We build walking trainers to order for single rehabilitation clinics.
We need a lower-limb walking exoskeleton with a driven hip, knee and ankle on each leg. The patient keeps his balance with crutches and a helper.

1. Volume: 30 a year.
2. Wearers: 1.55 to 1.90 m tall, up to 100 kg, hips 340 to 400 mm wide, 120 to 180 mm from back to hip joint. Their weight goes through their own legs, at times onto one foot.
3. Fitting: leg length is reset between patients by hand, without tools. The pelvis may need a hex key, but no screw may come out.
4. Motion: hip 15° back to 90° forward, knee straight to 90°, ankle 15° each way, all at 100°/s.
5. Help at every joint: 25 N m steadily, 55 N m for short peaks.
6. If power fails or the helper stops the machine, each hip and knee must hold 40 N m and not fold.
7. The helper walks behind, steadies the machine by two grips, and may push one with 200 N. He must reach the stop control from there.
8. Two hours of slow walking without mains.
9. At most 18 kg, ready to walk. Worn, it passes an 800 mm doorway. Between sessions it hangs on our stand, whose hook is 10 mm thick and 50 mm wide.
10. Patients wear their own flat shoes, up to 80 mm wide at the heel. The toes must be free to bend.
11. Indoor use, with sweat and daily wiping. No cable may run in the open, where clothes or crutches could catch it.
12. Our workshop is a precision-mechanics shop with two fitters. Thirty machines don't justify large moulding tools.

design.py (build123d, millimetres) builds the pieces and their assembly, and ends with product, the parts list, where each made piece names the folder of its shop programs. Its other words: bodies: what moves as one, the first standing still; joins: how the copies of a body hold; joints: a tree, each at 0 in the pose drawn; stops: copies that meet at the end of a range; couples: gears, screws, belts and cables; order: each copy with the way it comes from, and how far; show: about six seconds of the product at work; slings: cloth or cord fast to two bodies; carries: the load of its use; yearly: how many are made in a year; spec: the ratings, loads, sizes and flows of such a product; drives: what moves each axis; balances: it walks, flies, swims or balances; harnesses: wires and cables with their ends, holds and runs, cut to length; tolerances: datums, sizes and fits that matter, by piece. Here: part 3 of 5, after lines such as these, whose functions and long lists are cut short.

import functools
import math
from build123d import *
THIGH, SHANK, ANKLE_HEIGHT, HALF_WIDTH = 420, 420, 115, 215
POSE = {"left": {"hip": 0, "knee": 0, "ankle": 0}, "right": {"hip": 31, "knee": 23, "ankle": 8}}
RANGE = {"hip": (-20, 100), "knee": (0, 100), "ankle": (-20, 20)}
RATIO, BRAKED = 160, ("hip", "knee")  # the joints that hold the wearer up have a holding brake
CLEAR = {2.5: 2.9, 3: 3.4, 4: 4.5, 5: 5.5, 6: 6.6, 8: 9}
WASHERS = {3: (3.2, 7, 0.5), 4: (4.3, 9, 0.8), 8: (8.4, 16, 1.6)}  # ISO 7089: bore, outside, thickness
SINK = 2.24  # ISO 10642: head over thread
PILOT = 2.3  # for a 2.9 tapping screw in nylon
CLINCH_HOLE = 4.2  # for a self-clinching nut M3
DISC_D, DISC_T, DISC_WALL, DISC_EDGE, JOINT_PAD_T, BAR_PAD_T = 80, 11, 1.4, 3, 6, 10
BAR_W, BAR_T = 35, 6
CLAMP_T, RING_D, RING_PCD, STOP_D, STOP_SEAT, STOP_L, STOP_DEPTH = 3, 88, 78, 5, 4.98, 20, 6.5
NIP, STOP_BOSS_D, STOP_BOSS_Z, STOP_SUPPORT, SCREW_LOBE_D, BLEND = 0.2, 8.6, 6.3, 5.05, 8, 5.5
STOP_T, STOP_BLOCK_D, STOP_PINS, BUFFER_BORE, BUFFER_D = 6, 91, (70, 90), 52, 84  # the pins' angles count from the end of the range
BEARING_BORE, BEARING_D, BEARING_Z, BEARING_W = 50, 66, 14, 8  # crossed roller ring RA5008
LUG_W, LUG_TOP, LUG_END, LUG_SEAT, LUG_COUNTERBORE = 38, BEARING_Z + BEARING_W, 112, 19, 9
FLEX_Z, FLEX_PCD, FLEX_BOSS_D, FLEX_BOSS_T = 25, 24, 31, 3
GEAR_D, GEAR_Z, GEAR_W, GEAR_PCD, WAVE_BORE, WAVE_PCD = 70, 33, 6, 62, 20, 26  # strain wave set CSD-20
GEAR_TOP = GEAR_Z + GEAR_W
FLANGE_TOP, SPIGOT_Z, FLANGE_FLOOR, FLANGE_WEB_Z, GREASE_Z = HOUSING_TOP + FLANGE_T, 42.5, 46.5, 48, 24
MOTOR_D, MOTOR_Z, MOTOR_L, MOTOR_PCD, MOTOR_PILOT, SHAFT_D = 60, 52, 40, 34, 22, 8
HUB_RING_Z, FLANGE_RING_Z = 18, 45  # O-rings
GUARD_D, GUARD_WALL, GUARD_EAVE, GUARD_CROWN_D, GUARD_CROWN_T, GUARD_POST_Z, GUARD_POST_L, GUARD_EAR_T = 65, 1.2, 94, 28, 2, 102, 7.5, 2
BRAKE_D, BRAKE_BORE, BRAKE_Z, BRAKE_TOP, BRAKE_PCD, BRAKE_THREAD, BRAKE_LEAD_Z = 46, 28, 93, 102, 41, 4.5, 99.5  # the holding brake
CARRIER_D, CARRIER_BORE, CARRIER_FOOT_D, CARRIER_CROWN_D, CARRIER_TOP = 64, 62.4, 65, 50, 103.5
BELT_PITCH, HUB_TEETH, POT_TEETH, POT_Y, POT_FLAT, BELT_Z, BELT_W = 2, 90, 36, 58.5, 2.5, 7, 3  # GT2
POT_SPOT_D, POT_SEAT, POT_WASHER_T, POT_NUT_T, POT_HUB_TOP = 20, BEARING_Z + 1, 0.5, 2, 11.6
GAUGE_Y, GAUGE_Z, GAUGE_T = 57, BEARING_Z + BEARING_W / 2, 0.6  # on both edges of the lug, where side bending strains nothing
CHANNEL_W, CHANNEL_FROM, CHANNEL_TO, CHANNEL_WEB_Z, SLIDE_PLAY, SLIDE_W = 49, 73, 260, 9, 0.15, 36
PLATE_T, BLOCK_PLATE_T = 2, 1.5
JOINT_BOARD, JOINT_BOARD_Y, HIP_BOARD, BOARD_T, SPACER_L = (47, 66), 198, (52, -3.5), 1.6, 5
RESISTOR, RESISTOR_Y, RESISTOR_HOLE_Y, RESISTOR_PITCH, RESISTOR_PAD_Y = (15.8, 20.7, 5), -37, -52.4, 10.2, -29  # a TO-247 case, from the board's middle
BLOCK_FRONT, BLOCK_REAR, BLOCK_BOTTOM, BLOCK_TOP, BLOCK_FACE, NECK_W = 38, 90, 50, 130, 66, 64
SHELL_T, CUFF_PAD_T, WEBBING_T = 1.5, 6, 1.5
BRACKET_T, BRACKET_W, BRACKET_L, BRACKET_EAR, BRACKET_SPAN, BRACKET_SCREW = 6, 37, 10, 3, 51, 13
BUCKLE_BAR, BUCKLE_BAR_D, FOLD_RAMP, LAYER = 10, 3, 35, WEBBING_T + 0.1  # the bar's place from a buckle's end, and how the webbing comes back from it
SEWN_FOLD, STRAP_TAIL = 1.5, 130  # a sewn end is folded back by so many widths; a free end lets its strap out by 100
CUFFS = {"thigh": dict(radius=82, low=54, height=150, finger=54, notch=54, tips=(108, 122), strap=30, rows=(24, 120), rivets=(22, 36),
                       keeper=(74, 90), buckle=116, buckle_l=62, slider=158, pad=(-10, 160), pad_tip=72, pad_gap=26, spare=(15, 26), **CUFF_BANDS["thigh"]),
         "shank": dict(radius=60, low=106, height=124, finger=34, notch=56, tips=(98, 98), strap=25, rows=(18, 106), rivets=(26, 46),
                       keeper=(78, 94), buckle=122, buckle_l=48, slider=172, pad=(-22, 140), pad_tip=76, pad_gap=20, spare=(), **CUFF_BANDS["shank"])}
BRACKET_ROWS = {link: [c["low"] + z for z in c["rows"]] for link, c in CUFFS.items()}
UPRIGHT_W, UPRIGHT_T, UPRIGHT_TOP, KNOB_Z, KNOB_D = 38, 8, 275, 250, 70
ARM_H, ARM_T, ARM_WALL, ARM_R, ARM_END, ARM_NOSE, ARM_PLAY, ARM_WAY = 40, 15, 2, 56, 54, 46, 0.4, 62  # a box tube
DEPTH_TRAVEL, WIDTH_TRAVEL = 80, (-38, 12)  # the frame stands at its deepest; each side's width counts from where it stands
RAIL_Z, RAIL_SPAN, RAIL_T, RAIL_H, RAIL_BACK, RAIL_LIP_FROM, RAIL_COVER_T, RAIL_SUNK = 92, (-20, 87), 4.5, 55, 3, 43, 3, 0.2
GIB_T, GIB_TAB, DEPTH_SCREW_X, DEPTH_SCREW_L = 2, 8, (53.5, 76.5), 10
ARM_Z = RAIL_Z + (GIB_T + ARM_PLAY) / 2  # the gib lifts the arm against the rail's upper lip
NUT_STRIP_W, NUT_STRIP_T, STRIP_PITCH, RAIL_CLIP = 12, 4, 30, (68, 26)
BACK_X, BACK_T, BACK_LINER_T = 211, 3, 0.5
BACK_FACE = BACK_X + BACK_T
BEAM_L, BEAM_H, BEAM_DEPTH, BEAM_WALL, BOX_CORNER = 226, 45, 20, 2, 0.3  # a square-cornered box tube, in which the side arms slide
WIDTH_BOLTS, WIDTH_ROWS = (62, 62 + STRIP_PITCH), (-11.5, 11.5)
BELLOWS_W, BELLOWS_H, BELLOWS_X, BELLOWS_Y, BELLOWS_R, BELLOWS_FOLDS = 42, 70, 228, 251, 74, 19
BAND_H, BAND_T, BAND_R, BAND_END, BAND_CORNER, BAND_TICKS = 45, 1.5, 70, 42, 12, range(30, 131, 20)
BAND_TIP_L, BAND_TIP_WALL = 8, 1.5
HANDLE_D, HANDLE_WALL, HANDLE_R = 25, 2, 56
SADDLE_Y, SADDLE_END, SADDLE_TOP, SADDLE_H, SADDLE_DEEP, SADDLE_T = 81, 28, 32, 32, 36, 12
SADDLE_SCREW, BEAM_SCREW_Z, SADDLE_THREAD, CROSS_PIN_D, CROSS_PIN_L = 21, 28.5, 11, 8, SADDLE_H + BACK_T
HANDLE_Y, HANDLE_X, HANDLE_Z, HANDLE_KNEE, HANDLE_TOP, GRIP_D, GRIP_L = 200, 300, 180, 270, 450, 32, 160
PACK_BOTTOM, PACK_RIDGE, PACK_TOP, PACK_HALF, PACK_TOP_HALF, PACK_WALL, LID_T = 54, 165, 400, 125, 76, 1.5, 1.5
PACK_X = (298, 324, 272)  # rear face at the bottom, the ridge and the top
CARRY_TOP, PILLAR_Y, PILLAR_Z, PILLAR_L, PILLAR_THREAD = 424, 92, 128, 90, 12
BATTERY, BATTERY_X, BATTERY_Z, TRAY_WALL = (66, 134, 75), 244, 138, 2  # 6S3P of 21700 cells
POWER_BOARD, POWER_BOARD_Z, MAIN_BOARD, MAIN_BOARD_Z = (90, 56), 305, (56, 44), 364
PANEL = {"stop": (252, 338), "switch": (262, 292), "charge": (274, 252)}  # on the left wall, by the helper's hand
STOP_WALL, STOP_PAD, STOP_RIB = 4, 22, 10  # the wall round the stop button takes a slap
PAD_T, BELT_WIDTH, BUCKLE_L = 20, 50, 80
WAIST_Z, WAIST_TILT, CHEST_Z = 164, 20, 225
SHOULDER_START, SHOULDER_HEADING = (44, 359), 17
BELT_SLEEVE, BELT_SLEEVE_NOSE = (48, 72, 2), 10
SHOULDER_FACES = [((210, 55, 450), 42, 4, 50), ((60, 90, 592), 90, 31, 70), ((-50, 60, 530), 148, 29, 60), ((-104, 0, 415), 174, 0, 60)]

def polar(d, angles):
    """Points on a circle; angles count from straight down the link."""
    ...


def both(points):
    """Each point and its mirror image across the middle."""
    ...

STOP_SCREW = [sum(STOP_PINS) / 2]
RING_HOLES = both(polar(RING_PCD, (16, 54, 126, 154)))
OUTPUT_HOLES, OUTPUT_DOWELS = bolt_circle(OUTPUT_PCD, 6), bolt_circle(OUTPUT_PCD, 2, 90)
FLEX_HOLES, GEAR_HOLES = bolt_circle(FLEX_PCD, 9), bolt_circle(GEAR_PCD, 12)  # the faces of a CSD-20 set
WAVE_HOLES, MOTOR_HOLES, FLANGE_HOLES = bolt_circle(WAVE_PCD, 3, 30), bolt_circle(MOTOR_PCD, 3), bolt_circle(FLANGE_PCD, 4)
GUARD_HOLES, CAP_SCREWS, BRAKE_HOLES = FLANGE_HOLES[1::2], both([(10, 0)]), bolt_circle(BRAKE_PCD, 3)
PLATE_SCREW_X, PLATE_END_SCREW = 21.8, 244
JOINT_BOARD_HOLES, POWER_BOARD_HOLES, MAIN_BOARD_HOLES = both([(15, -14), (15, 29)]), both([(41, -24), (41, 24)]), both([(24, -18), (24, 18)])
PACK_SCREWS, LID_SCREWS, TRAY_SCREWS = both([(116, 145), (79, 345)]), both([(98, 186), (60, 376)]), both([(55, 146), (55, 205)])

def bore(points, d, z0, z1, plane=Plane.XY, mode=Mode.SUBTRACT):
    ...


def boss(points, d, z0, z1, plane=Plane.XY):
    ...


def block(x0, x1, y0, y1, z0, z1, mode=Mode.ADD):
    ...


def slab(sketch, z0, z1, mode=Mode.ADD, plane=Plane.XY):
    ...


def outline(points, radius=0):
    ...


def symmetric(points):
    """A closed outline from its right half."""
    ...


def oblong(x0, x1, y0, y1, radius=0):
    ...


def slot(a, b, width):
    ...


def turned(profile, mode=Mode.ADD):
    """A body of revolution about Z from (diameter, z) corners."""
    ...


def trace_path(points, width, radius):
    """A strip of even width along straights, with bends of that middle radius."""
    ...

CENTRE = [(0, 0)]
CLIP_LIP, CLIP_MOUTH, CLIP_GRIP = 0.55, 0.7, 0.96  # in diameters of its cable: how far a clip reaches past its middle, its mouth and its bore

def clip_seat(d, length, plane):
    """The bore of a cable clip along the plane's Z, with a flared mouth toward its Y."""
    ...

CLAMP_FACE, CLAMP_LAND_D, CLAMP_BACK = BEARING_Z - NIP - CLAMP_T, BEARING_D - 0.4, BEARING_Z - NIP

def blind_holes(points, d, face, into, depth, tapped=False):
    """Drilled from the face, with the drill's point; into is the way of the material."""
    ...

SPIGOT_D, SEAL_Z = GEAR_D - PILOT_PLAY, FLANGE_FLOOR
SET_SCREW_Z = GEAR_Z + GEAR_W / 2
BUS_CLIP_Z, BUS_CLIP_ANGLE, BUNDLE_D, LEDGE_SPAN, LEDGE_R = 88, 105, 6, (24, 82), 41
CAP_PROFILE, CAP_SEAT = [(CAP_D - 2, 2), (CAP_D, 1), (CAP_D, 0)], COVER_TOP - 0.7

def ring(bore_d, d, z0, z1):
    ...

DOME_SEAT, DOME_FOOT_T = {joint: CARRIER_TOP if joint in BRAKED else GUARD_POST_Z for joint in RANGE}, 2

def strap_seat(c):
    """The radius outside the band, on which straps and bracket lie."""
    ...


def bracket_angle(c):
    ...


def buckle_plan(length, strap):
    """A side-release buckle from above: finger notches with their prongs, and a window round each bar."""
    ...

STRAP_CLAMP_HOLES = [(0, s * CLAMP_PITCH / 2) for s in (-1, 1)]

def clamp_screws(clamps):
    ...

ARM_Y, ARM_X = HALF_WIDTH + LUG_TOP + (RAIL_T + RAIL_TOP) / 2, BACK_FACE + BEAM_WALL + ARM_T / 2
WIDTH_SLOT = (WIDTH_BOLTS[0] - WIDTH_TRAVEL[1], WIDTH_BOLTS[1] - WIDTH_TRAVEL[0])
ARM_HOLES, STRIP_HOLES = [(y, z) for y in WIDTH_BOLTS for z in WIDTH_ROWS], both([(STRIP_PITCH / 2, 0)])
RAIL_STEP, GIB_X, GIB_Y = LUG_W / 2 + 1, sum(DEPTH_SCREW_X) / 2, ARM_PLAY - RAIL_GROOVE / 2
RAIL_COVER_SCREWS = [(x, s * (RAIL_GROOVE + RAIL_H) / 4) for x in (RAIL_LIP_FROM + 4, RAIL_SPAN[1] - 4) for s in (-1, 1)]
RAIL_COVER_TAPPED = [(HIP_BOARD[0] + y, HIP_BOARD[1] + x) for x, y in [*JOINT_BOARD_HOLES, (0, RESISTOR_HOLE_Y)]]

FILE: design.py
def make_rail_cover():
    """Shuts the side arm in, and carries the hip's board, its brake resistor and the clip of the bus."""
    (x, y), (clip_x, clip_y), end = HIP_BOARD, RAIL_CLIP, RAIL_SPAN[1]
    nose, half, edge = x + RESISTOR_Y - RESISTOR[1] - 1, RESISTOR[0] / 2 + 2, RAIL_H / 2
    with BuildPart() as part:
        slab(outline([(nose, y - half), (x - 32, y - half), (x - 17, -edge), (end, -edge), (end, edge), (clip_x + 10, edge), (clip_x + 6, clip_y + 6), (clip_x - 6, clip_y + 6),
                      (clip_x - 10, edge), (RAIL_LIP_FROM - 1, edge), (x - 32, y + half), (nose, y + half)], 2), 0, RAIL_COVER_T)
        slab(oblong(x - 8, x + 23, y - 8, y + 19, 5), 0, RAIL_COVER_T, Mode.SUBTRACT)
        slab(oblong(GIB_X - GIB_TAB / 2 - 0.5, GIB_X + GIB_TAB / 2 + 0.5, GIB_Y - 0.7, GIB_Y + GIB_T + 0.7, 0.5), 0, RAIL_COVER_T, Mode.SUBTRACT)
        bore(RAIL_COVER_SCREWS, CLEAR[3], 0, RAIL_COVER_T)
        bore(RAIL_COVER_TAPPED, 3, 0, RAIL_COVER_T)
    return part.part


def make_nut_strip():
    with BuildPart() as part:
        boss(STRIP_HOLES, NUT_STRIP_W, 0, NUT_STRIP_T)
        slab(slot(*STRIP_HOLES, NUT_STRIP_T), 0, NUT_STRIP_T)
        fillet([e for e in part.edges().filter_by(Axis.Z) if abs(abs(e.center().Y) - NUT_STRIP_T / 2) < 0.01], 2)
        bore(STRIP_HOLES, 6, 0, NUT_STRIP_T)
    return part.part


ARM_PATH = [(ARM_NOSE, ARM_Y), (ARM_X, ARM_Y), (ARM_X, ARM_END)]


def make_side_arm():
    """With the rear beam it makes a closed section from hip to hip, which the opposed torques of gait twist."""
    with BuildPart() as part:
        for wall, mode in ((0, Mode.ADD), (ARM_WALL, Mode.SUBTRACT)):
            slab(trace_path(ARM_PATH, ARM_T - 2 * wall, ARM_R), wall - ARM_H / 2, ARM_H / 2 - wall, mode)
        bore(ARM_HOLES, CLEAR[6], ARM_X - ARM_T, ARM_X, Plane.YZ)
    return part.part


def make_bellows():
    with BuildLine() as path:
        FilletPolyline((BLOCK_REAR, BELLOWS_Y), (BELLOWS_X, BELLOWS_Y), (BELLOWS_X, PACK_HALF), radius=BELLOWS_R)
    way, count = path.wire(), 2 * BELLOWS_FOLDS
    planes = [Plane(way @ (k / count), x_dir=(0, 0, 1), z_dir=way % (k / count)) for k in range(count + 1)]
    with BuildPart() as part:
        for wall, mode in ((0, Mode.ADD), (1.2, Mode.SUBTRACT)):
            insets = [wall + 2.5 * (k % 2 == 0) for k in range(count + 1)]
            loft([p * oblong(i - BELLOWS_H / 2, BELLOWS_H / 2 - i, i - BELLOWS_W / 2, BELLOWS_W / 2 - i, 9 - i) for p, i in zip(planes, insets)], ruled=True, mode=mode)
    return part.part


# Back plate, beam and boards: X across the wearer, Y up, Z backward.
BACK = Plane((BACK_FACE, 0, 0), x_dir=(0, 1, 0), z_dir=(1, 0, 0))


def width_slots(z):
    """In the beam and the back plate, for the screws that travel with the side arms."""
    return [slot(*((s * (y + travel), z + row) for y, travel in zip(WIDTH_BOLTS, WIDTH_TRAVEL)), CLEAR[6]) for s in (-1, 1) for row in WIDTH_ROWS]


def make_rear_beam():
    with BuildPart() as part:
        for wall, mode in ((0, Mode.ADD), (BEAM_WALL, Mode.SUBTRACT)):
            block(-BEAM_L / 2, BEAM_L / 2, wall - BEAM_H / 2, BEAM_H / 2 - wall, wall, BEAM_DEPTH - wall, mode)
        for way in width_slots(0):
            slab(way, 0, BEAM_WALL, Mode.SUBTRACT)
    return part.part


def pack_half(z):
    return PACK_HALF + (PACK_TOP_HALF - PACK_HALF) * max(z - PACK_RIDGE, 0) / (PACK_TOP - PACK_RIDGE)


def pack_rear(z):
    end, x = (PACK_TOP, PACK_X[2]) if z > PACK_RIDGE else (PACK_BOTTOM, PACK_X[0])
    return PACK_X[1] + (x - PACK_X[1]) * (z - PACK_RIDGE) / (end - PACK_RIDGE)


SHOULDER_EYE = 27  # from the strap's end to its clamp
SHOULDER_CLAMPS = [Pos(s * SHOULDER_START[0], SHOULDER_START[1]) * Rot(0, 0, 90 - s * SHOULDER_HEADING) * Pos(SHOULDER_EYE, 0) for s in (-1, 1)]
BACK_TAPPED = {3: [(x, POWER_BOARD_Z + y) for x, y in POWER_BOARD_HOLES] + [(x, MAIN_BOARD_Z + y) for x, y in MAIN_BOARD_HOLES],
               4: clamp_screws(SHOULDER_CLAMPS)}
PILLARS, SADDLES = both([(PILLAR_Y, PILLAR_Z)]), both([(SADDLE_Y, HANDLE_Z)])
SADDLE_ROWS = [z + s * step for z, step in ((0, SADDLE_SCREW), (ARM_Z - HANDLE_Z, BEAM_SCREW_Z)) for s in (-1, 1)]
SADDLE_SCREWS, BAND_SCREWS = [(y, z + row) for y, z in SADDLES for row in SADDLE_ROWS], both([(y, KNOB_Z) for y in WIDTH_BOLTS])


def make_back_plate():
    with BuildPart() as part:
        slab(outline(symmetric([(PACK_HALF, PACK_BOTTOM), (PACK_HALF, PACK_RIDGE), (PACK_TOP_HALF, PACK_TOP), (56, CARRY_TOP)]), 8), -BACK_T, 0)
        slab(slot((-40, PACK_TOP + 9), (40, PACK_TOP + 9), 12), -BACK_T, 0, Mode.SUBTRACT)  # for the hook of a stand
        middle = [(-y, y, low, top) for y, low, top in ((14, 77, 110), (46, 122, 222), (50, 230, 272), (33, 278, 330))]  # windows, which beam and liner shut
        sides = [(52, 69, 122, 138), (52, 69, 154, 197), (50, 80, 280, 330)]
        for window in middle + [(s * a, s * b, low, top) for a, b, low, top in sides for s in (-1, 1)]:
            slab(oblong(*window, 6), -BACK_T, 0, Mode.SUBTRACT)
        for way in width_slots(ARM_Z):
            slab(way, -BACK_T, 0, Mode.SUBTRACT)
        for d, holes in BACK_TAPPED.items():
            bore(holes, d, -BACK_T, 0)
        bore(PACK_SCREWS + TRAY_SCREWS, CLEAR[3], -BACK_T, 0)
        bore(PILLARS, CLEAR[4], -BACK_T, 0)
        bore(SADDLE_SCREWS, CLEAR[5], -BACK_T, 0)
        bore(SADDLES, CROSS_PIN_D, -BACK_T, 0)
        bore(BAND_SCREWS, CLEAR[6], -BACK_T, 0)
    return part.part


def make_back_plate_liner():
    """Bonded to the wearer's side of the plate all round each window: it keeps sweat, spray and fingers from boards and battery"""
    with BuildPart() as part:
        slab(outline(symmetric([(75, 115), (75, 268), (86, 274), (86, 336)]), 4), 0, BACK_LINER_T)
        for heads, d in ((TRAY_SCREWS, 7), (BAND_SCREWS[:2], 12), (BACK_TAPPED[3][:len(POWER_BOARD_HOLES)], 4)):
            bore(heads, d, 0, BACK_LINER_T)
    return part.part


BAND_Y, BAND_X = HALF_WIDTH + BEARING_Z + BAND_T / 2, BACK_FACE + BAND_T / 2
TICK_L, BAND_NOSE = 7, UPRIGHT_W / 2 + BAND_TIP_L + 1
DEPTH_SLOT = (0.5, DEPTH_TRAVEL - 0.5)  # its ends stop the knob's stud


def make_back_band():
    with BuildPart() as part:
        slab(trace_path([(-BAND_NOSE, BAND_Y), (BAND_X, BAND_Y), (BAND_X, BAND_END)], BAND_T, BAND_R), -BAND_H / 2, BAND_H / 2)
        fillet(part.edges().filter_by(Axis.Y).group_by(Axis.X)[0], BAND_CORNER)
        slab(slot(*((x, 0) for x in DEPTH_SLOT), CLEAR[8]), -BAND_Y - BAND_T, -BAND_Y + BAND_T, Mode.SUBTRACT, Plane.XZ)
        slab(slot(*((y, 0) for y in WIDTH_SLOT), CLEAR[6]), BACK_FACE, BACK_FACE + BAND_T, Mode.SUBTRACT, Plane.YZ)
        with Locations([(x, BAND_Y + BAND_T / 2, s * (BAND_H - TICK_L) / 2) for x in BAND_TICKS for s in (-1, 1)]):
            Box(0.2, 0.6, TICK_L, mode=Mode.SUBTRACT)
    return part.part


def make_band_tip():
    """A round-edged cap for the band's nose, which stands ahead of the upright in a shallow frame"""
    with BuildPart() as part:
        slab(oblong(-BAND_TIP_WALL, BAND_H, -BAND_H / 2 - BAND_TIP_WALL, BAND_H / 2 + BAND_TIP_WALL, BAND_CORNER + BAND_TIP_WALL), -BAND_T / 2 - BAND_TIP_WALL, BAND_T / 2 + BAND_TIP_WALL)
        fillet(part.edges().filter_by(Plane.XY), 2)
        slab(oblong(0, BAND_H, -BAND_H / 2 - 0.1, BAND_H / 2 + 0.1, BAND_CORNER), -BAND_T / 2 - 0.1, BAND_T / 2 + 0.1, Mode.SUBTRACT)
        split(bisect_by=Plane.YZ.offset(BAND_TIP_L), keep=Keep.BOTTOM)
    return part.part


def make_clamp_knob():
    with BuildPart() as part:
        with BuildSketch(Plane.XZ):
            with BuildLine():
                Polyline((0, 52), (0, -10), (4, -10), (4, 0), (13, 0), (12, 14))
                Bezier((12, 14), (12, 24), (KNOB_D / 2, 20), (KNOB_D / 2, 32))
                Bezier((KNOB_D / 2, 32), (KNOB_D / 2, 44), (18, 52), (0, 52))
            make_face()
        revolve(axis=Axis.Z)
        with BuildSketch(mode=Mode.PRIVATE) as flute:  # from the rim to the crown
            with BuildLine():
                floor = Bezier((KNOB_D / 2 - 1.5, 32), (KNOB_D / 2 - 1.5, 42), (20, 49.5), (6, 50.5))
                Polyline(floor @ 1, (6, 54), (KNOB_D, 54), (KNOB_D, 20), (KNOB_D / 2 - 1.5, 20), floor @ 0)
            make_face()
        for angle in range(20, 360, 45):
            slab(flute.sketch, -1.5, 1.5, Mode.SUBTRACT, Plane.XZ.rotated((0, 0, angle)))
    return part.part


HANDLE_HALF = [(BACK_FACE + HANDLE_D / 2, HANDLE_Y, HANDLE_Z), (HANDLE_X, HANDLE_Y, HANDLE_KNEE), (HANDLE_X, HANDLE_Y, HANDLE_TOP)]
HANDLE_PATH = [*((x, -y, z) for x, y, z in HANDLE_HALF[::-1]), *HANDLE_HALF]


def make_handle_bar():
    """One tube for both handles. A cross pin in each saddle takes the 38 N m of a 200 N push at the grip."""
    with BuildPart() as part:
        with BuildLine():
            FilletPolyline(*HANDLE_PATH, radius=HANDLE_R)
        with BuildSketch(Plane(HANDLE_PATH[0], z_dir=(0, 0, -1))):
            Circle(HANDLE_D / 2)
            Circle(HANDLE_D / 2 - HANDLE_WALL, mode=Mode.SUBTRACT)
        sweep()
        bore(SADDLES, CROSS_PIN_D, -1, HANDLE_D + 1, BACK)
    return part.part


def saddle_outline():
    """X runs up the back plate from the handle bar, Y stands off it."""
    beam, foot = ARM_Z - HANDLE_Z, min(SADDLE_ROWS) - 6
    top = beam + BEAM_H / 2
    with BuildSketch() as sketch:
        add(outline([(SADDLE_END, 0), (SADDLE_END, 14), (SADDLE_TOP / 2, SADDLE_H), (-SADDLE_TOP / 2, SADDLE_H), (top + 10, SADDLE_DEEP), (top - 4, SADDLE_DEEP),
                     (foot + 10, BEAM_DEPTH + 7), (foot, BEAM_DEPTH - 2), (foot, 0)], 2))
        add(slot((0, -HANDLE_D), (0, HANDLE_D / 2), HANDLE_D + 0.6), mode=Mode.SUBTRACT)
        add(oblong(top - BEAM_H - 0.2, top + 0.2, -1, BEAM_DEPTH), mode=Mode.SUBTRACT)
        with Locations([(beam + s * (BEAM_H / 2 - 1), BEAM_DEPTH - 1.2) for s in (-1, 1)]):  # reliefs for the beam's corners
            Circle(2, mode=Mode.SUBTRACT)
        add(oblong(top + 12, -SADDLE_SCREW - 6, 7, SADDLE_H - 6, 6), mode=Mode.SUBTRACT)
    return sketch.sketch


def make_handle_saddle():
    """A post that straddles both the handle bar and the rear beam, so that the helper's push doesn't bend the back plate."""
    with BuildPart() as part:
        slab(saddle_outline(), -SADDLE_T / 2, SADDLE_T / 2, plane=Plane.YZ)
        bore(CENTRE, CROSS_PIN_D, 0, SADDLE_H)
        blind_holes([(0, row) for row in SADDLE_ROWS], 5, 0, 1, SADDLE_THREAD, tapped=True)
    return part.part


def make_cross_pin():
    with BuildPart() as part:
        d, top = CROSS_PIN_D, CROSS_PIN_L - BACK_T
        turned([(d - 3, -BACK_T), (d - 1, -BACK_T), (d, 1 - BACK_T), (d, top - 1), (d - 1, top), (d - 3, top)])
    return part.part


def make_foam_grip():
    return ring(HANDLE_D, GRIP_D, -GRIP_L, 0)


def make_handle_cap():
    with BuildPart() as part:
        boss(CENTRE, 42, 0, 30)
        fillet(part.edges().group_by(Axis.Z)[-1], 16)
        fillet(part.edges().group_by(Axis.Z)[0], 5)
        plug = HANDLE_D - 2 * HANDLE_WALL - 0.2
        turned([(0, -18), (plug - 2, -18), (plug, -17), (plug, 0), (0, 0)])
        turned([(0, -18), (plug - 4, -18), (plug - 4, 2), (34, 2), (38, 5), (38, 16), (22, 27), (0, 27)], Mode.SUBTRACT)
    return part.part


def pack_body(inset):
    low, top = PACK_BOTTOM + inset, PACK_TOP - inset
    with BuildPart() as part:
        slab(outline(symmetric([(PACK_HALF - inset, low), (PACK_HALF - inset, PACK_RIDGE), (pack_half(top) - inset, top)]), 8 - inset), -1, 200, plane=BACK)
        side = [(BACK_FACE - bool(inset), 0), *[(pack_rear(z) - inset, z) for z in (0, PACK_RIDGE, 450)], (BACK_FACE - bool(inset), 450)]
        slab(outline(side), -200, 200, Mode.INTERSECT, Plane.XZ)
    return part.part


LID = Plane((PACK_X[1], 0, PACK_RIDGE), x_dir=(0, 1, 0), z_dir=(PACK_TOP - PACK_RIDGE, 0, PACK_X[1] - PACK_X[2]))


def on_lid(points):
    """From across and height to the lid's own plane."""
    return [(y, (z - PACK_RIDGE) / LID.y_dir.Z) for y, z in points]


def lid_outline(inset):
    return outline(on_lid(symmetric([(pack_half(z) - inset, z) for z in (PACK_RIDGE + inset, PACK_TOP - inset)])), 8)


def side_wall(side, x, z):
    """The sloping side of the backpack at a place."""
    return Plane((x, side * pack_half(z), z), x_dir=(-side, 0, 0), z_dir=(0, side * (PACK_TOP - PACK_RIDGE), PACK_HALF - PACK_TOP_HALF))

def make_backpack_shell():
    with BuildPart() as room:
        add(pack_body(PACK_WALL))
        for y, z in PACK_SCREWS:
            slab(slot((y, z), (1.3 * y, z), 8), -2, 12, Mode.SUBTRACT, BACK)
        for y, z in on_lid(LID_SCREWS):
            slab(slot((y, z), (1.5 * y, z), 11), -9, 0, Mode.SUBTRACT, LID)
        bore(PILLARS, 15, PILLAR_L, 200, BACK)
        with Locations(side_wall(-1, *PANEL["stop"])):  # a thick wall and two ribs from the back plate to the lid's rim
            block(-60, 60, -STOP_PAD, STOP_PAD, -STOP_WALL, 0, Mode.SUBTRACT)
            for s in (-1, 1):
                block(-60, 60, s * (STOP_PAD - 2), s * STOP_PAD, -STOP_RIB, 0, Mode.SUBTRACT)
    with BuildPart() as opening:
        slab(lid_outline(12), -PACK_WALL - 1, 1, plane=LID)
        for y, z in on_lid(LID_SCREWS):
            slab(slot((y, z), (1.5 * y, z), 13), -9, 2, Mode.SUBTRACT, LID)
    with BuildPart() as part:
        add(pack_body(0))
        add(room.part, mode=Mode.SUBTRACT)
        add(opening.part, mode=Mode.SUBTRACT)
        bore(PACK_SCREWS, PILOT, 0, 10, BACK)
        bore(on_lid(LID_SCREWS), 5, -9, 0, LID)
        bore(PILLARS, CLEAR[4], PILLAR_L, 200, BACK)
        bore(PILLARS, 10, PILLAR_L + 8, 200, BACK)
        # Ways out for the side arms with their cables, the handles and the bands
        for depth, z, height in ((31, ARM_Z, ARM_WAY), (HANDLE_D + 0.5, HANDLE_Z, HANDLE_D + 1), (BAND_T + 0.5, KNOB_Z, BAND_H + 1)):
            block(BACK_X, BACK_FACE + depth, -200, 200, z - height / 2, z + height / 2, Mode.SUBTRACT)
        for side in (-1, 1):  # sunk side panels
            slab(outline([(side * a, b) for a, b in ((-32, -26), (36, -26), (24, 28), (-32, 28))], 4), -0.4, 1, Mode.SUBTRACT, side_wall(side, 276, 204))
        bore(CENTRE, 16.2, -4, 1, side_wall(-1, *PANEL["stop"]))
        bore(CENTRE, 8.2, -4, 1, side_wall(-1, *PANEL["charge"]))
        slab(oblong(-9.6, 9.6, -6.45, 6.45), -4, 1, Mode.SUBTRACT, side_wall(-1, *PANEL["switch"]))
    return part.part


def make_backpack_lid():
    with BuildPart() as part:
        slab(lid_outline(3), 0, LID_T)
        chamfer(part.edges().group_by(Axis.Z)[-1], LID_T / 2)
        for y, z in on_lid(both([(48, 240)])):  # finger ribs
            slab(outline([(z - 34, 1), (z + 34, 1), (z + 26, 11), (z - 26, 11)]), y - 5, y + 5, plane=Plane.YZ)
            slab(outline([(z - 32, 0), (z + 32, 0), (z + 25, 11 - LID_T), (z - 25, 11 - LID_T)]), y - 5 + LID_T, y + 5 - LID_T, Mode.SUBTRACT, Plane.YZ)
        bore(on_lid(LID_SCREWS), 4.8, 0, LID_T)  # ISO 273 coarse, for M4
    return part.part


TRAY_CLIP, TRAY_H, TRAY_FLARE, LATCH, LATCH_W = (98, 206, 32), 24, 3, 3, 30


def make_battery_tray():
    """The pack drops into a flared mouth. One latch holds it, which a thumb pushes back while the hands lift."""
    depth, width, height = BATTERY
    floor, half, rim, top = BATTERY_X - BACK_FACE, width / 2 + 0.3, BATTERY_Z + TRAY_H, BATTERY_Z + height + 0.4
    rear, back = floor + depth + 0.4, floor - TRAY_WALL
    with BuildPart() as part:
        for wall, low, front, mode in ((TRAY_WALL, BATTERY_Z - TRAY_WALL, back, Mode.ADD), (0, BATTERY_Z, floor, Mode.SUBTRACT)):
            loft([Plane.XZ.offset(-y) * oblong(-half - wall - flare, half + wall + flare, front, rear + wall + flare)
                  for y, flare in ((low, 0), (rim - 2 * TRAY_FLARE, 0), (rim, TRAY_FLARE))], ruled=True, mode=mode)
        block(-half, half, BATTERY_Z, top - 4, back, floor)
        block(-LATCH_W / 2 - 1.5, LATCH_W / 2 + 1.5, rim, top, back, floor, Mode.SUBTRACT)
        hook = [(rim - 9, floor), (top, floor), (top, floor + LATCH), (top + 1, floor + LATCH), (top + 7, floor), (top + 13, floor), (top + 13, back), (rim, back - 1.5), (rim - 9, back)]
        slab(outline(hook), -LATCH_W / 2, LATCH_W / 2, plane=Plane.YZ)
        for s in (-1, 1):
            slab(oblong(s * 6, s * (half - 10), floor + 10, rear - 10, 8), -BATTERY_Z, TRAY_WALL - BATTERY_Z, Mode.SUBTRACT, Plane.XZ)
            slab(oblong(s * (LATCH_W / 2 + 1), s * 42, rim, top + 9), back, floor, Mode.SUBTRACT)
            x, y, z = TRAY_CLIP  # a clip holds each leg's cable
            block(s * (half - 12), s * x, y - 3, y + 3, back - 3, floor)
            block(s * (x - 4.4), s * (x + CLIP_LIP * BUNDLE_D), y - 3, y + 3, z - 4.2, z + 4.2)
            clip_seat(BUNDLE_D, 6, Plane((s * x, y, z), x_dir=(0, 0, 1), z_dir=(0, s, 0)))
        boss(TRAY_SCREWS, 8, 0, floor - 1)
        for low, high in zip(TRAY_SCREWS[:2], TRAY_SCREWS[2:]):  # a rib from leg to leg, behind the handle bar
            slab(slot(low, high, 10), HANDLE_D + 0.6, floor - 1)
        bore(TRAY_SCREWS, PILOT, 0, 10)
    return part.part


def make_battery():
    depth, width, height = BATTERY
    with BuildPart() as part:
        block(0, depth, -width / 2, width / 2, 0, height)
        fillet(part.edges().filter_by(Axis.Z), 10)
    return part.part


def make_pillar(length):
    with BuildPart() as part:
        with BuildSketch():
            RegularPolygon(4, 6, major_radius=False)
        extrude(amount=length)
        for z in (0, length - PILLAR_THREAD):
            bore(CENTRE, 4, z, z + PILLAR_THREAD)
    return part.part


def make_stop_button():
    with BuildPart() as part:
        turned([(0, -26), (14, -26), (14, -10), (16, -10), (16, 0), (22, 0), (22, 4), (13, 4), (13, 9), (29, 9), (29, 15), (22, 19), (0, 20)])
    return part.part


def make_power_switch():
    with BuildPart() as part:
        block(-9.5, 9.5, -6.35, 6.35, -11, 0)
        block(-3.9, 3.9, -2.4, 2.4, -17.1, -11)
        block(-10.5, 10.5, -7.5, 7.5, 0, 2)
        slab(outline([(-8.3, 2), (8.3, 2), (8.3, 5.1), (-8.3, 3.1)]), -5, 5, plane=Plane.XZ)
    return part.part


def make_charge_socket():
    with BuildPart() as part:
        turned([(0, -13), (6.5, -13), (6.5, -8), (8, -8), (8, 0), (10, 0), (10, 2), (5.6, 2), (5.6, -8), (0, -8)])
    return part.part


# ================================================================ webbing and pads round the trunk
def lay(start, heading, normal, faces, tail):
    """Leads a flat strip from face to face (point, normal, radius). Gives its stretches: dicts of start, heading, normal and length; a bend also has axis, angle and radius (negative if hollow)."""
    p, d, n, out = Vector(start), Vector(heading).normalized(), Vector(normal).normalized(), []
    for point, towards, radius in faces:
        m = Vector(towards).normalized()
        axis, angle = n.cross(m).normalized(), n.get_angle(m)
        square = d.dot(axis.cross(n))
        run = (Vector(point) - p).dot(m) / d.dot(m) - radius * math.tan(math.radians(angle / 2)) / abs(square)
        out.append(dict(start=p, heading=d, normal=n, length=run))
        out.append(dict(start=p + d * run, heading=d, normal=n, length=radius * math.radians(angle) / abs(square), axis=axis, angle=angle, radius=math.copysign(radius, square)))
        p, d, n = along_bend(out[-1], 1)
    return [*out, dict(start=p, heading=d, normal=n, length=(Vector(tail) - p).dot(d))]


def along_bend(bend, share):
    pivot = Axis((0, 0, 0), bend["axis"])
    d, n = (bend[k].rotate(pivot, bend["angle"] * share) for k in ("heading", "normal"))
    return bend["start"] + (n - bend["normal"]) * bend["radius"] + bend["axis"] * (bend["length"] * share * d.dot(bend["axis"])), d, n


def lay_round(corners, radii):
    """An upright strip along the corners of a plan that runs anticlockwise."""
    ways = [(Vector(b) - Vector(a)).normalized() for a, b in zip(corners, corners[1:])]
    outward = [Vector(w.Y, -w.X) for w in ways]
    return lay(corners[0], ways[0], outward[0], list(zip(corners[1:], outward[1:], radii)), corners[-1])


def far_end(s):
    """Where a stretch ends, and its heading and normal there."""
    return along_bend(s, 1) if "axis" in s else (s["start"] + s["heading"] * s["length"], s["heading"], s["normal"])


def backward(stretches):
    return [{**s, "start": p, "heading": -d, "normal": n, **({"axis": -s["axis"]} if "axis" in s else {})} for s in stretches[::-1] for p, d, n in [far_end(s)]]


def onward(p, d, n, moves):
    """Stretches from a place, a heading and a normal; a move is a length, or a square bend's radius and angle."""
    out = []
    for move in moves:
        out.append(dict(start=p, heading=d, normal=n, length=move))
        if isinstance(move, tuple):
            radius, angle = move
            out[-1].update(length=abs(radius) * math.radians(angle), axis=n.cross(d) * math.copysign(1, radius), angle=angle, radius=radius)
        p, d, n = far_end(out[-1])
    return out


FOLD_R, FOLD_SLOPE = (BUCKLE_BAR_D + WEBBING_T) / 2, math.radians(FOLD_RAMP)
FOLD_DROP = (2 * FOLD_R * math.cos(FOLD_SLOPE) - LAYER) / math.sin(FOLD_SLOPE)
FOLD_REACH = 2 * FOLD_R * math.sin(FOLD_SLOPE) + FOLD_DROP * math.cos(FOLD_SLOPE)


def doubled(stretches, lying, free=0):
    """The strip led on round a buckle's bar, back along its own outer face, and straight off it."""
    moves, taken = [(-FOLD_R, 180 + FOLD_RAMP), FOLD_DROP, (FOLD_R, FOLD_RAMP)], FOLD_REACH
    for s in stretches[::-1]:
        if lying > 0:
            radius = s.get("radius", 0) + LAYER
            run = min(lying, abs(radius) * math.radians(s["angle"]) if "axis" in s else s["length"] - taken)
            moves.append((-radius, math.degrees(run / abs(radius))) if "axis" in s else run)
            lying, taken = lying - run, 0
    return [*stretches, *onward(*far_end(stretches[-1]), moves + [free] * bool(free))]


def parted(stretches, index, at, fold=SEWN_FOLD * BELT_WIDTH, lying=STRAP_TAIL):
    """Parts a strip for a buckle that sits so far along one straight: the strip to its socket, its place, and the strip from the far end to its plug, with a tail."""
    s, gap = stretches[index], BUCKLE_L / 2 - BUCKLE_BAR
    middle = s["start"] + s["heading"] * at
    return (doubled([*stretches[:index], {**s, "length": at - gap}], fold), Plane(middle, x_dir=s["heading"], z_dir=s["normal"]).location,
            doubled(backward([{**s, "start": middle + s["heading"] * gap, "length": s["length"] - at - gap}, *stretches[index + 1:]]), lying, STRAP_TAIL - lying))


def strip(stretches, width, thickness, eyes=(), corner=0, holes=STRAP_CLAMP_HOLES, hole_d=CLEAR[4]):
    """The solid of a laid strip; eyes are (stretch, distance along it) of its patterns of holes."""
    def section(p, d, n, axis=None):
        across = n.cross(d)
        half = (axis / axis.dot(across) if axis else across) * (width / 2)
        return Face(Wire.make_polygon([p + half * a + n * (b * thickness / 2) for a, b in ((-1, -1), (1, -1), (1, 1), (-1, 1))]))

    with BuildPart() as part:
        for k, s in enumerate(stretches):
            p, d, n = s["start"], s["heading"], s["normal"]
            if "axis" not in s:
                before, after = (stretches[i]["axis"] if 0 <= i < len(stretches) else None for i in (k - 1, k + 1))
                if all(a is None or abs(a.dot(d)) < 1e-6 for a in (before, after)):
                    extrude(section(p, d, n), amount=s["length"], dir=d)
                else:
                    loft([section(p, d, n, before), section(p + d * s["length"], d, n, after)], ruled=True)
            elif abs(s["axis"].dot(d)) < 1e-6:
                revolve(section(p, d, n), Axis(p - n * s["radius"], s["axis"]), s["angle"])
            else:
                loft([section(*along_bend(s, i / 6), s["axis"]) for i in range(7)])
        for k, at in eyes:
            s = stretches[k]
            p, d, n = along_bend(s, at / s["length"]) if "axis" in s else far_end({**s, "length": at})
            bore(holes, hole_d, -thickness, thickness, Plane(p, x_dir=d, z_dir=n))
        if corner:
            for s, at in ((stretches[0], 0), (stretches[-1], stretches[-1]["length"])):
                end = s["start"] + s["heading"] * at
                fillet([e for e in part.edges() if abs(e.length - thickness) < 0.01 and abs((e.center() - end).length - width / 2) < 0.01], corner)
    return part.part


BELT_Y = HALF_WIDTH + BAR_T - WEBBING_T / 2


def belt_plan(front, loop):
    half = [(UPRIGHT_W / 2, BELT_Y), (-26, BELT_Y), (front + 30, 140), (front, 48)]
    if loop:  # it is folded round the upright
        outer = BELT_Y + UPRIGHT_T + WEBBING_T
        half = [(-22, outer), (30, outer), (30, BELT_Y), *half[1:]]
    radii = [3, 3] * loop + [12, 30, 30]
    return lay_round([*half, *[(x, -y) for x, y in half[::-1]]], radii + radii[::-1])


WAIST, CHEST = Pos(0, 0, WAIST_Z) * Rot(0, -WAIST_TILT, 0), Pos(0, 0, CHEST_Z)
WAIST_PLAN, CHEST_PLAN = belt_plan(-125, True), belt_plan(-116, False)
RIGHT_WAIST, WAIST_BUCKLE, LEFT_WAIST = parted(WAIST_PLAN, 8, WAIST_PLAN[8]["length"] / 2, 2 * BELT_WIDTH)  # the fold runs on under the cross strap's seam
RIGHT_CHEST, CHEST_BUCKLE, LEFT_CHEST = parted(CHEST_PLAN, 6, CHEST_PLAN[6]["length"] / 2, STRAP_TAIL)


def shoulder_plan(side):
    """From the back plate over one shoulder and across the chest to the waist belt on the other side; the right strap lies over the left."""
    faces = []
    for k, ((x, y, z), lean, out, radius) in enumerate(SHOULDER_FACES):
        a, b = math.radians(lean), math.radians(out)
        over = (WEBBING_T + LAYER) * (side > 0 and k == len(SHOULDER_FACES) - 1)
        faces.append(((x - over, side * y, z), (math.cos(a) * math.cos(b), side * math.sin(b), math.sin(a) * math.cos(b)), radius))
    flank, under = (WAIST_PLAN[14], WEBBING_T) if side > 0 else (WAIST_PLAN[6], WEBBING_T + LAYER)
    seam = Plane(WAIST * Plane(flank["start"] + flank["heading"] * (flank["length"] / 2) + flank["normal"] * under, z_dir=flank["normal"]).location)
    heading = math.radians(SHOULDER_HEADING)
    stretches = lay((BACK_X - WEBBING_T / 2, side * SHOULDER_START[0], SHOULDER_START[1]), (0, side * math.sin(heading), math.cos(heading)), (1, 0, 0),
                    [*faces, (seam.origin, seam.z_dir, 30)], seam.origin)
    return parted(stretches, 8, 135, lying=0)


RIGHT_SHOULDER, RIGHT_BUCKLE, LEFT_CROSS = shoulder_plan(1)
LEFT_SHOULDER, LEFT_BUCKLE, RIGHT_CROSS = shoulder_plan(-1)


def eye_at_upright(stretches, k):
    return [(k, abs(stretches[k]["start"].X))]


WEBBING = {"right waist belt": (RIGHT_WAIST, eye_at_upright(RIGHT_WAIST, 4)), "left waist belt": (LEFT_WAIST, eye_at_upright(LEFT_WAIST, 4)),
           "right chest belt": (RIGHT_CHEST, eye_at_upright(RIGHT_CHEST, 0)),
           "right shoulder strap": (RIGHT_SHOULDER, [(0, SHOULDER_EYE)]), "left shoulder strap": (LEFT_SHOULDER, [(0, SHOULDER_EYE)]),
           "right cross strap": (RIGHT_CROSS, []), "left cross strap": (LEFT_CROSS, [])}


def webbing(name):
    stretches, eyes = WEBBING[name]
    return strip(stretches, BELT_WIDTH, WEBBING_T, eyes)


def make_right_waist_belt():
    return webbing("right waist belt")


def make_left_waist_belt():
    return webbing("left waist belt")


def make_chest_belt():
    return webbing("right chest belt")


def make_belt_sleeve():
    """Doubles the chest belt where it leaves the upright; X runs along the belt."""
    (length, width, thickness), nose = BELT_SLEEVE, BELT_SLEEVE_NOSE
    half = [(0, width / 2), (length - nose, width / 2), (length, width / 2 - nose)]
    with BuildPart() as part:
        slab(outline([*half, *[(x, -y) for x, y in half[::-1]]], 2), 0, thickness)
    return part.part


def make_right_shoulder_strap():
    return webbing("right shoulder strap")


def make_left_shoulder_strap():
    return webbing("left shoulder strap")


def make_right_cross_strap():
    return webbing("right cross strap")


def make_left_cross_strap():
    return webbing("left cross strap")


def belt_buckle(side):
    """The socket (-1) or the plug (1) of a side-release buckle."""
    with BuildPart() as part:
        block(-BUCKLE_L, BUCKLE_L, -BELT_WIDTH, BELT_WIDTH, -WEBBING_T / 2, 6)
        slab(oblong(-BELT_WIDTH / 2 - 3, BELT_WIDTH / 2 + 3, 1, 12, 3), -0.36 * BUCKLE_L, 0.24 * BUCKLE_L, plane=Plane.YZ)
        slab(buckle_plan(BUCKLE_L, BELT_WIDTH), -2, 20, Mode.INTERSECT)
        block(-BUCKLE_L, BUCKLE_L, -BELT_WIDTH / 2 - 0.3, BELT_WIDTH / 2 + 0.3, -2, WEBBING_T / 2, Mode.SUBTRACT)
        bar = side * (BUCKLE_L / 2 - BUCKLE_BAR)
        block(bar, side * BUCKLE_L, -BELT_WIDTH / 2 - 0.3, BELT_WIDTH / 2 + 0.3, -2, WEBBING_T / 2 + LAYER, Mode.SUBTRACT)
        boss([(bar, FOLD_R)], BUCKLE_BAR_D, -BELT_WIDTH / 2 - 1, BELT_WIDTH / 2 + 1, Plane.XZ)
        block(-0.3 * BUCKLE_L, 0, -BELT_WIDTH / 2, BELT_WIDTH / 2, 3, 9.5, Mode.SUBTRACT)  # room for the plug's prongs
        block(0, side * BUCKLE_L, -BELT_WIDTH, BELT_WIDTH, -2, 20, Mode.INTERSECT)
    return part.part


PAD_X = BACK_X - PAD_T / 2
PAD_PLAN = lay_round([(PAD_X - 62, -180), (PAD_X, -100), (PAD_X, 100), (PAD_X - 62, 180)], [70, 70])
PAD_H, PAD_CORNER, PAD_Z = 165, 55, (68, 250)
VENT_PITCH = 24
PAD_VENTS = dict(eyes=[(2, PAD_PLAN[2]["length"] / 2)], hole_d=18, holes=[(i * VENT_PITCH, k * VENT_PITCH) for i in range(-2, 3) for k in range(3)])


def make_back_pad():
    return strip(PAD_PLAN, PAD_H, PAD_T, corner=PAD_CORNER, **PAD_VENTS)


def make_hip_pad():
    with BuildPart() as part:
        slab(oblong(-60, 60, -37, 37, 18), 0, PAD_T)
    return part.part


# ================================================================ standard parts
def hex_socket(across, top, depth):
    with BuildSketch() as sketch:
        RegularPolygon(across / 2, 6, major_radius=False)
    slab(sketch.sketch, top - depth, top, Mode.SUBTRACT)


def make_standard(name):
    """A screw, nut, washer, pin, rivet or insert by its standard's name."""
    kind, size = name.split()
    d, *rest = (float(v) for v in size.lstrip("M").split("x"))
    length = rest[0] if rest else 0
    shank = [(0, -length), (0.77 * d, -length), (d, 0.12 * d - length)]
    with BuildPart() as part:
        if kind == "ISO4762":
            head = {3: 5.5, 4: 7, 5: 8.5, 6: 10}[d]
            turned([*shank, (d, 0), (head, 0), (head, 0.9 * d), (0.9 * head, d), (0, d)])
            hex_socket({3: 2.5, 4: 3, 5: 4, 6: 5}[d], d, 0.55 * d)
        elif kind == "ISO7380":
            head = {2.5: 4.7, 3: 5.7, 4: 7.6, 5: 9.5, 6: 10.5}[d]
            turned([*shank, (d, 0), (head, 0), (head, 0.08 * d), (0.9 * head, 0.22 * d), (0.68 * head, 0.42 * d), (0.41 * head, 0.55 * d), (0, 0.55 * d)])
            hex_socket({2.5: 1.5, 3: 2, 4: 2.5, 5: 3, 6: 4}[d], 0.55 * d, 0.35 * d)
        elif kind == "ISO10642":
            turned([*shank, (d, -0.62 * d), (SINK * d, 0), (0, 0)])
            hex_socket({3: 2, 4: 2.5, 5: 3, 6: 4}[d], 0, 0.44 * d)
        elif kind == "ISO4026":
            turned([*shank, (d, 0), (0, 0)])
            hex_socket(d / 2, 0, d / 2)
        elif kind == "TAPPING":
            turned([(0, -length), (0.6, -length), (d, 0.8 * d - length), (d, 0), (5.5, 0), (5.5, 1.4), (3.6, 2.4), (0, 2.4)])
            for x, y in ((1.4, 0.35), (0.35, 1.4)):
                block(-x, x, -y, y, 1.1, 3, Mode.SUBTRACT)
        elif kind == "ISO2338":
            turned([(0, 0), (0.8 * d, 0), (d, 0.1 * d), (d, length - 0.1 * d), (0.8 * d, length), (0, length)])
        elif kind == "RIVET":
            dome = [(d, 0), (1.75 * d, 0), (1.4 * d, 0.33 * d), (0.75 * d, 0.54 * d), (0, 0.6 * d)]
            turned([*[(a, -length - z) for a, z in dome[::-1]], *dome])
        elif kind == "INSERT":
            add(ring(d, d + 1, -length, 0))
        elif kind == "CLINCH":
            turned([(d, -0.9), (CLINCH_HOLE, -0.9), (CLINCH_HOLE, 0), (6.3, 0), (6.3, 1.5), (d, 1.5)])
        elif kind == "ISO7089":
            add(ring(*WASHERS[d][:2], 0, WASHERS[d][2]))
        else:
            across, height = {8: (13, 4), 10: (13, POT_NUT_T), 16: (19, 3)}[d]
            with BuildSketch():
                RegularPolygon(across / 2, 6, major_radius=False)
                Circle(d / 2, mode=Mode.SUBTRACT)
            extrude(amount=height)
    return part.part


def make_board_spacer(length):
    return ring(3.2, 6, 0, length)


# ================================================================ where each copy sits, and the order of assembly
PLACES, BODIES, JOINS, JOINTS, STOPS, COUPLES, DRIVES, SLINGS = {}, {"pelvis": []}, [], [], [], [], [], []
FLIP, OUT, IN, UP = Rot(180, 0, 0), (0, 0, 1), (0, 0, -1), (0, 1, 0)
PELVIS = Pos(0, 0, ANKLE_HEIGHT + SHANK + THIGH)
BACK_FRAME = PELVIS * BACK.location
SIDES = {"left": -1, "right": 1}  # the sign of y, and of the forward X in the joint's frame
COVERED_JOINT = "right knee"  # it has an inner cover in place of disc and pad
UNITS = {}  # each joint's frame and electric copies, for the wiring

SUNK_M3, SUNK_M4 = "Countersunk screw M3x10, thread lock", "Motor screw, thread lock"
SPLINE_SCREW, FLEX_SCREW, ARM_SCREW = "Spline screw, thread lock", "Flexspline screw, thread lock", "Output screw, thread lock"
LUG_SCREW, HIP_SCREW, SET_SCREW = "Lug screw, thread lock", "Hip screw, thread lock", "Set screw, thread lock"
BUTTON_M3_SHORT, BUTTON_M3, BUTTON_M5 = "Button screw M3x8, thread lock", "Button screw M3x10, nylon patch", "Button screw M5x10, thread lock"
BUTTON_M4_SHORT, BUTTON_M4, BUTTON_M5_LONG, BUTTON_M3_LONG = "Button screw M4x8, nylon patch", "Button screw M4x12, nylon patch", "Button screw M5x12, thread lock", "Button screw M3x12, nylon patch"
BEAM_SCREW, BAND_SCREW, RAIL_SCREW = "Beam screw, nylon patch", "Band screw, nylon patch", "Rail screw, nylon patch"
SPACER, BRAKE_SCREW, DOME_SCREW = "Board spacer 5 mm", "Brake screw, thread lock", "Button screw M3x6, nylon patch"
CUFF_FASTENERS = {"thigh": (BUTTON_M4, "Long strap rivet"), "shank": ("Button screw M4x10, nylon patch", "Strap rivet")}


def place(piece, location, body="pelvis"):
    PLACES.setdefault(piece, []).append(location)
    BODIES.setdefault(body, []).append(name := f"{piece}-{len(PLACES[piece])}")
    return name


def pattern(piece, frame, points, z, way=OUT, body="pelvis"):
    """Copies at points of a frame; way is where a screw's head looks."""
    return [place(piece, frame * Pos(x, y, z) * (FLIP if way == IN else Pos()), body) for x, y in points]


def at(frame, *point):
    return [round(v, 4) for v in (frame * Pos(*point)).position]


def toward(frame, way):
    return [round(v, 6) for v in (frame * Pos(*way)).position - frame.position]


def put(copies, frame=None, way=OUT, travel=40, **more):
    return {"put": copies if isinstance(copies, list) else [copies], **({"from": toward(frame, way), "travel": travel} if frame else {}), **more}


def join(a, b, how):
    JOINS.append([a, b, how])
    return a


def brake_group(name, frame, sign, on, rotor_body):
    """A holding brake in its carrier: the brake, the guide of the cables, and the group that builds them."""
    carrier, brake = place("Brake carrier", frame, on), place("Holding brake", frame, on)
    guide = join(place("Loop guide" if sign > 0 else "Mirrored loop guide", frame, on), carrier, "glue")
    nuts = [join(nut, carrier, "press") for nut in pattern("Clinch nut M3", frame, CAP_SCREWS, BRAKE_TOP, IN, on)]
    return brake, guide, {"group": f"{name} brake", "steps": [put(carrier), put(nuts, frame, IN, 60), put([brake, place("Brake disc", frame, rotor_body)], frame, IN, 60),
                                                              put(pattern(BRAKE_SCREW, frame, BRAKE_HOLES, CARRIER_TOP, OUT, on), frame), put(guide, frame)]}

def drive_unit(side, joint, frame, turned_frame, on, moves):
    """One joint from parts; gives the groups that build it."""
    name, sign = f"{side} {joint}", SIDES[side] * (-1 if joint == "knee" else 1)
    rotor_body, sensor_body, pot_frame = f"{name} rotor", f"{name} sensor", frame * Pos(0, POT_Y)
    flange, stator, housing = place("Motor flange", frame, on), place("Motor stator", frame, on), place("Joint housing", frame, on)
    rotor, wave = place("Motor rotor", frame, rotor_body), place("Wave generator", frame, rotor_body)
    hub, flexspline, hub_pulley = (place(piece, turned_frame, moves) for piece in ("Output hub", "Flexspline", "Hub pulley"))
    arm = place("Ankle arm" if joint == "ankle" else "Link bar", turned_frame, moves)
    pot, pot_shaft, pot_pulley = place("Potentiometer", pot_frame, on), place("Potentiometer shaft", pot_frame, sensor_body), place("Sensor pulley", pot_frame, sensor_body)
    belt, braked = place("Sensor belt", frame, on), joint in BRAKED
    brake, guide, *brake_groups = brake_group(name, frame, sign, on, rotor_body) if braked else (None, None)
    gauges = {s: place("Strain gauge bridge", frame * Pos(s * LUG_W / 2, GAUGE_Y, GAUGE_Z) * Rot(0, s * 90, 0), on) for s in (-1, 1)}
    low, high = RANGE[joint]
    ends = [(sign * low, -sign), (sign * high, sign)]
    pins = pattern("Stop pin", frame, polar(RING_PCD, [end + s * a for end, s in ends for a in STOP_PINS]), BEARING_Z + STOP_DEPTH, IN, on)
    stops = [frame * Rot(0, 0, end) * Pos(0, 0, STOP_BOSS_Z - STOP_T / 2) * Rot(0, 90 - 90 * s, 0) for end, s in ends]
    blocks = [place("Stop block", stop, on) for stop in stops]
    motor = [put(flange),
             put(join(place("Shaft seal", frame * Pos(0, 0, SEAL_Z), on), flange, "press"), frame),
             put(place("Flange O-ring", frame * Pos(0, 0, FLANGE_RING_Z), on), frame, IN),
             put([stator, rotor], frame),
             put(pattern(SUNK_M4, frame, MOTOR_HOLES, FLANGE_FLOOR, IN, on), frame, IN),  # their cones are bedded in the thread lock, which seals them
             put(place("Input hub", frame, rotor_body), frame, IN),
             put(place(SET_SCREW, frame * Pos(SHAFT_D / 2 - 0.5 + 6, 0, SET_SCREW_Z) * Rot(0, 90, 0), rotor_body), frame, (1, 0, 0), 50),
             put(wave, frame, IN),
             put(pattern(SUNK_M3, frame, WAVE_HOLES, GEAR_Z, IN, rotor_body), frame, IN)]
    # The drive's socket screws are of class 12.9. Pins are m6, in holes reamed 0.02 under: 0.012 to 0.032 tight.
    unit = [put(housing),
            put([place("Bearing outer ring", frame, on), place("Bearing inner ring", turned_frame, moves)], frame, IN),
            put([join(pin, housing, "press") for pin in pins], frame, IN),
            put(place("Bearing clamp ring", frame, on), frame, IN),
            put(pattern(SUNK_M3, frame, RING_HOLES, CLAMP_FACE, IN, on), frame, IN),
            put(f"@{name} hub", frame, OUT, 60),
            put(flexspline, frame),
            put(pattern(FLEX_SCREW, turned_frame, FLEX_HOLES, FLEX_Z + FLEX_BOSS_T, OUT, moves), frame),
            put(place("Circular spline", frame, on), frame),
            put(pattern(SPLINE_SCREW, frame, GEAR_HOLES, GEAR_TOP, OUT, on), frame),
            put(f"@{name} motor", frame),
            put(f"@{name} brake" if braked else place("Motor guard", frame, on), frame, OUT, 60),  # the brake is lifted by a bench supply while its disc finds the shaft
            put(pattern(BUTTON_M3_SHORT, frame, FLANGE_HOLES[::2], FLANGE_TOP, OUT, on) + pattern(BUTTON_M3, frame, GUARD_HOLES, FLANGE_TOP + GUARD_EAR_T, OUT, on), frame, OUT, 70),
            put([pot, pot_shaft], frame, OUT, 100),
            put(pattern("Toothed washer M10", pot_frame, CENTRE, POT_SEAT, IN, on), frame, IN),
            put(pattern("Panel nut M10", pot_frame, CENTRE, POT_SEAT - POT_WASHER_T, IN, on), frame, IN),
            *(put(join(gauge, housing, "glue"), frame, (s, 0, 0)) for s, gauge in gauges.items()),
            put(hub_pulley, frame, IN),
            put(f"@{name} belt", frame, IN),  # meshed so that the wiper is at half its track in the middle of the range: a tooth is 10 degrees, and 12 are to spare
            put(blocks, frame, IN),
            put(pattern(SUNK_M3, frame, polar(RING_PCD, [end + s * a for end, s in ends for a in STOP_SCREW]), STOP_BOSS_Z - STOP_T, IN, on), frame, IN),
            put([join(place("Stop buffer", stop, on), backing, "glue") for stop, backing in zip(stops, blocks)], frame, IN),
            put([join(pin, hub, "press") for pin in pattern("Dowel 4x12", turned_frame, OUTPUT_DOWELS, 0.5, OUT, moves)], frame, IN),
            put(arm, frame, IN),
            put(pattern(ARM_SCREW, turned_frame, OUTPUT_HOLES, 0, IN, moves), frame, IN)]
    if name != COVERED_JOINT:  # disc and pad are on adhesive tape that peels off
        disc = join(place("Joint disc", turned_frame, moves), arm, "glue")
        unit += [put(disc, frame, IN), put(join(place("Joint pad", turned_frame * Pos(0, 0, -DISC_T) * FLIP, moves), disc, "glue"), frame, IN)]
    axis, angle = toward(frame, (0, 0, sign)), POSE[side][joint]
    JOINTS.extend([{"name": name, "type": "hinge", "on": on, "moves": moves, "at": at(frame, 0, 0, BEARING_Z + BEARING_W / 2), "axis": axis, "range": [low - angle, high - angle]},
                   {"name": rotor_body, "type": "hinge", "on": on, "moves": rotor_body, "at": at(frame, 0, 0, MOTOR_Z + 10), "axis": axis},
                   {"name": sensor_body, "type": "hinge", "on": on, "moves": sensor_body, "at": at(pot_frame, 0, 0, LUG_TOP), "axis": axis}])
    COUPLES.extend([{"follows": rotor_body, "drive": name, "ratio": -RATIO, "between": [wave, flexspline], "unit": True},
                    {"follows": sensor_body, "drive": name, "between": [pot_pulley, hub_pulley], "belt": belt}])
    # Rated: the gear's 28 N m (0.22 N m x 160 x 0.8). Peak: the bridge's 9 A x 53.5 mN m/A x 160 x 0.8 is 61.6 N m, capped at 55 by the strain gauges. Speed: unloaded, 4250 rpm x 22.2 V / 24 V / 160.
    DRIVES.append({"joint": name, "by": [stator, rotor], "rated": 28, "peak": 55, "speed": 147, "brake": braked})
    UNITS[name] = dict(frame=frame, turned=turned_frame, sign=sign, housing=housing, stator=stator, pot=pot, gauges=gauges, brake=brake, guide=guide, arm=arm)
    return [{"group": f"{name} motor", "steps": motor}, *brake_groups,
            {"group": f"{name} hub", "steps": [put(hub), put(place("Hub O-ring", turned_frame * Pos(0, 0, HUB_RING_Z), moves), frame, IN)]},
            {"group": f"{name} belt", "steps": [put(join(pot_pulley, pot_shaft, "press")), put(belt, path=[toward(frame, (0, 20, 0)), toward(frame, (0, 0, -20))])]},
            {"group": f"{name} drive", "steps": unit}]


def barrel_cover(side, joint, body):
    frame = UNITS[f"{side} {joint}"]["frame"]
    cover = place(f"{side.title()} {joint} cover", frame, body)
    return [put(cover, frame, OUT, 130),
            put(pattern(DOME_SCREW if joint in BRAKED else "Tapping screw 2.9x9.5", frame, CAP_SCREWS, DOME_SEAT[joint] + DOME_FOOT_T, OUT, body), frame),
            put(join(place("Joint cap", frame * Pos(0, 0, CAP_SEAT), body), cover, "glue"), frame)]  # on adhesive tape; it peels off to reach the screws


def cuff(side, link, frame, body):
    c, title, (band_screw, strap_rivet) = CUFFS[link], link.title(), CUFF_FASTENERS[link]
    centre = frame * Plane((0, c["low"], -SLIDE_PLAY - PLATE_T - BRACKET_T - strap_seat(c)), x_dir=(0, 0, 1), z_dir=(0, 1, 0)).location
    shell = place(f"{title} cuff", centre, body)
    steps, brackets, screws = [put(shell)], [], []
    for z, finger in zip(c["rows"], (c["finger"] / 2, c["height"] - c["finger"] / 2)):
        hand = FLIP if side == "left" else Pos()
        row = centre * Pos(0, 0, z) * hand
        short, long = place(f"{title} buckle strap", row, body), place(f"{title} strap", row, body)
        buckle, slider = row * Rot(0, 0, c["buckle"]), row * Rot(0, 0, c["slider"]) * hand
        clasp = join(join(place(f"{title} buckle", buckle, body), short, "sew"), long, "tie")  # its halves part
        steps += [put(place(f"{title} cuff band", row, body), row, (1, 0, 0), 70), put(clasp, buckle, (1, 0, 0)), put(short, in_place="threaded"), put(long, in_place="threaded")]
        brackets.append(place(f"{title} cuff bracket", row, body))
        for s in (-1, 1):
            head = row * Rot(0, 0, s * bracket_angle(c)) * Pos(c["radius"] + SHELL_T - 0.11, 0, 0) * Rot(0, -90, 0)
            screws.append(put(place(band_screw, head, body), head, OUT, 20))
        for angle in (*c["rivets"], *(-a for a in c["rivets"])):
            rivet = row * Rot(0, 0, angle) * Pos(strap_seat(c) + WEBBING_T - 0.11, 0, 0) * Rot(0, 90, 0)
            steps.append(put(place(strap_rivet, rivet, body), rivet, OUT, 15))
        steps += [put(join(place(f"{title} strap keeper", centre * Pos(0, 0, finger) * hand, body), short, "sew"), in_place="threaded"),
                  put(join(place(f"{title} strap clip", slider, body), long, "clamp"), slider, (1, 0, 0))]
    ears = both([(PLATE_SCREW_X, y) for y in BRACKET_ROWS[link]])
    return [{"group": f"{side} {link} cuff", "steps": steps},
            put(brackets, frame, IN, 20), put(pattern(BUTTON_M3_LONG, frame, ears, -SLIDE_PLAY - PLATE_T - BRACKET_EAR, IN, body), frame, IN, 20),
            put(f"@{side} {link} cuff", frame, IN, 12), *screws,
            put(join(place(f"{title} cuff pad", centre, body), shell, "glue"), frame, IN, 30)]  # hook and loop


def joint_board(name, frame, body):
    """A joint's board with its brake resistor, which is bedded in heat sink paste: the group that solders them, and the steps that fit them."""
    board = UNITS[name]["board"] = place("Joint board", frame, body)
    screw, top = [(0, RESISTOR_HOLE_Y)], RESISTOR[2] - SPACER_L
    return ({"group": f"{name} board", "steps": [put(board), put(join(place("Brake resistor", frame, body), board, "solder"), frame, IN)]},
            [put(f"@{name} board", frame, OUT, 100), put(pattern("Washer M3", frame, screw, top, OUT, body), frame, OUT, 100),
             put(pattern(BUTTON_M3_SHORT, frame, screw, top + WASHERS[3][2], OUT, body), frame, OUT, 100)])
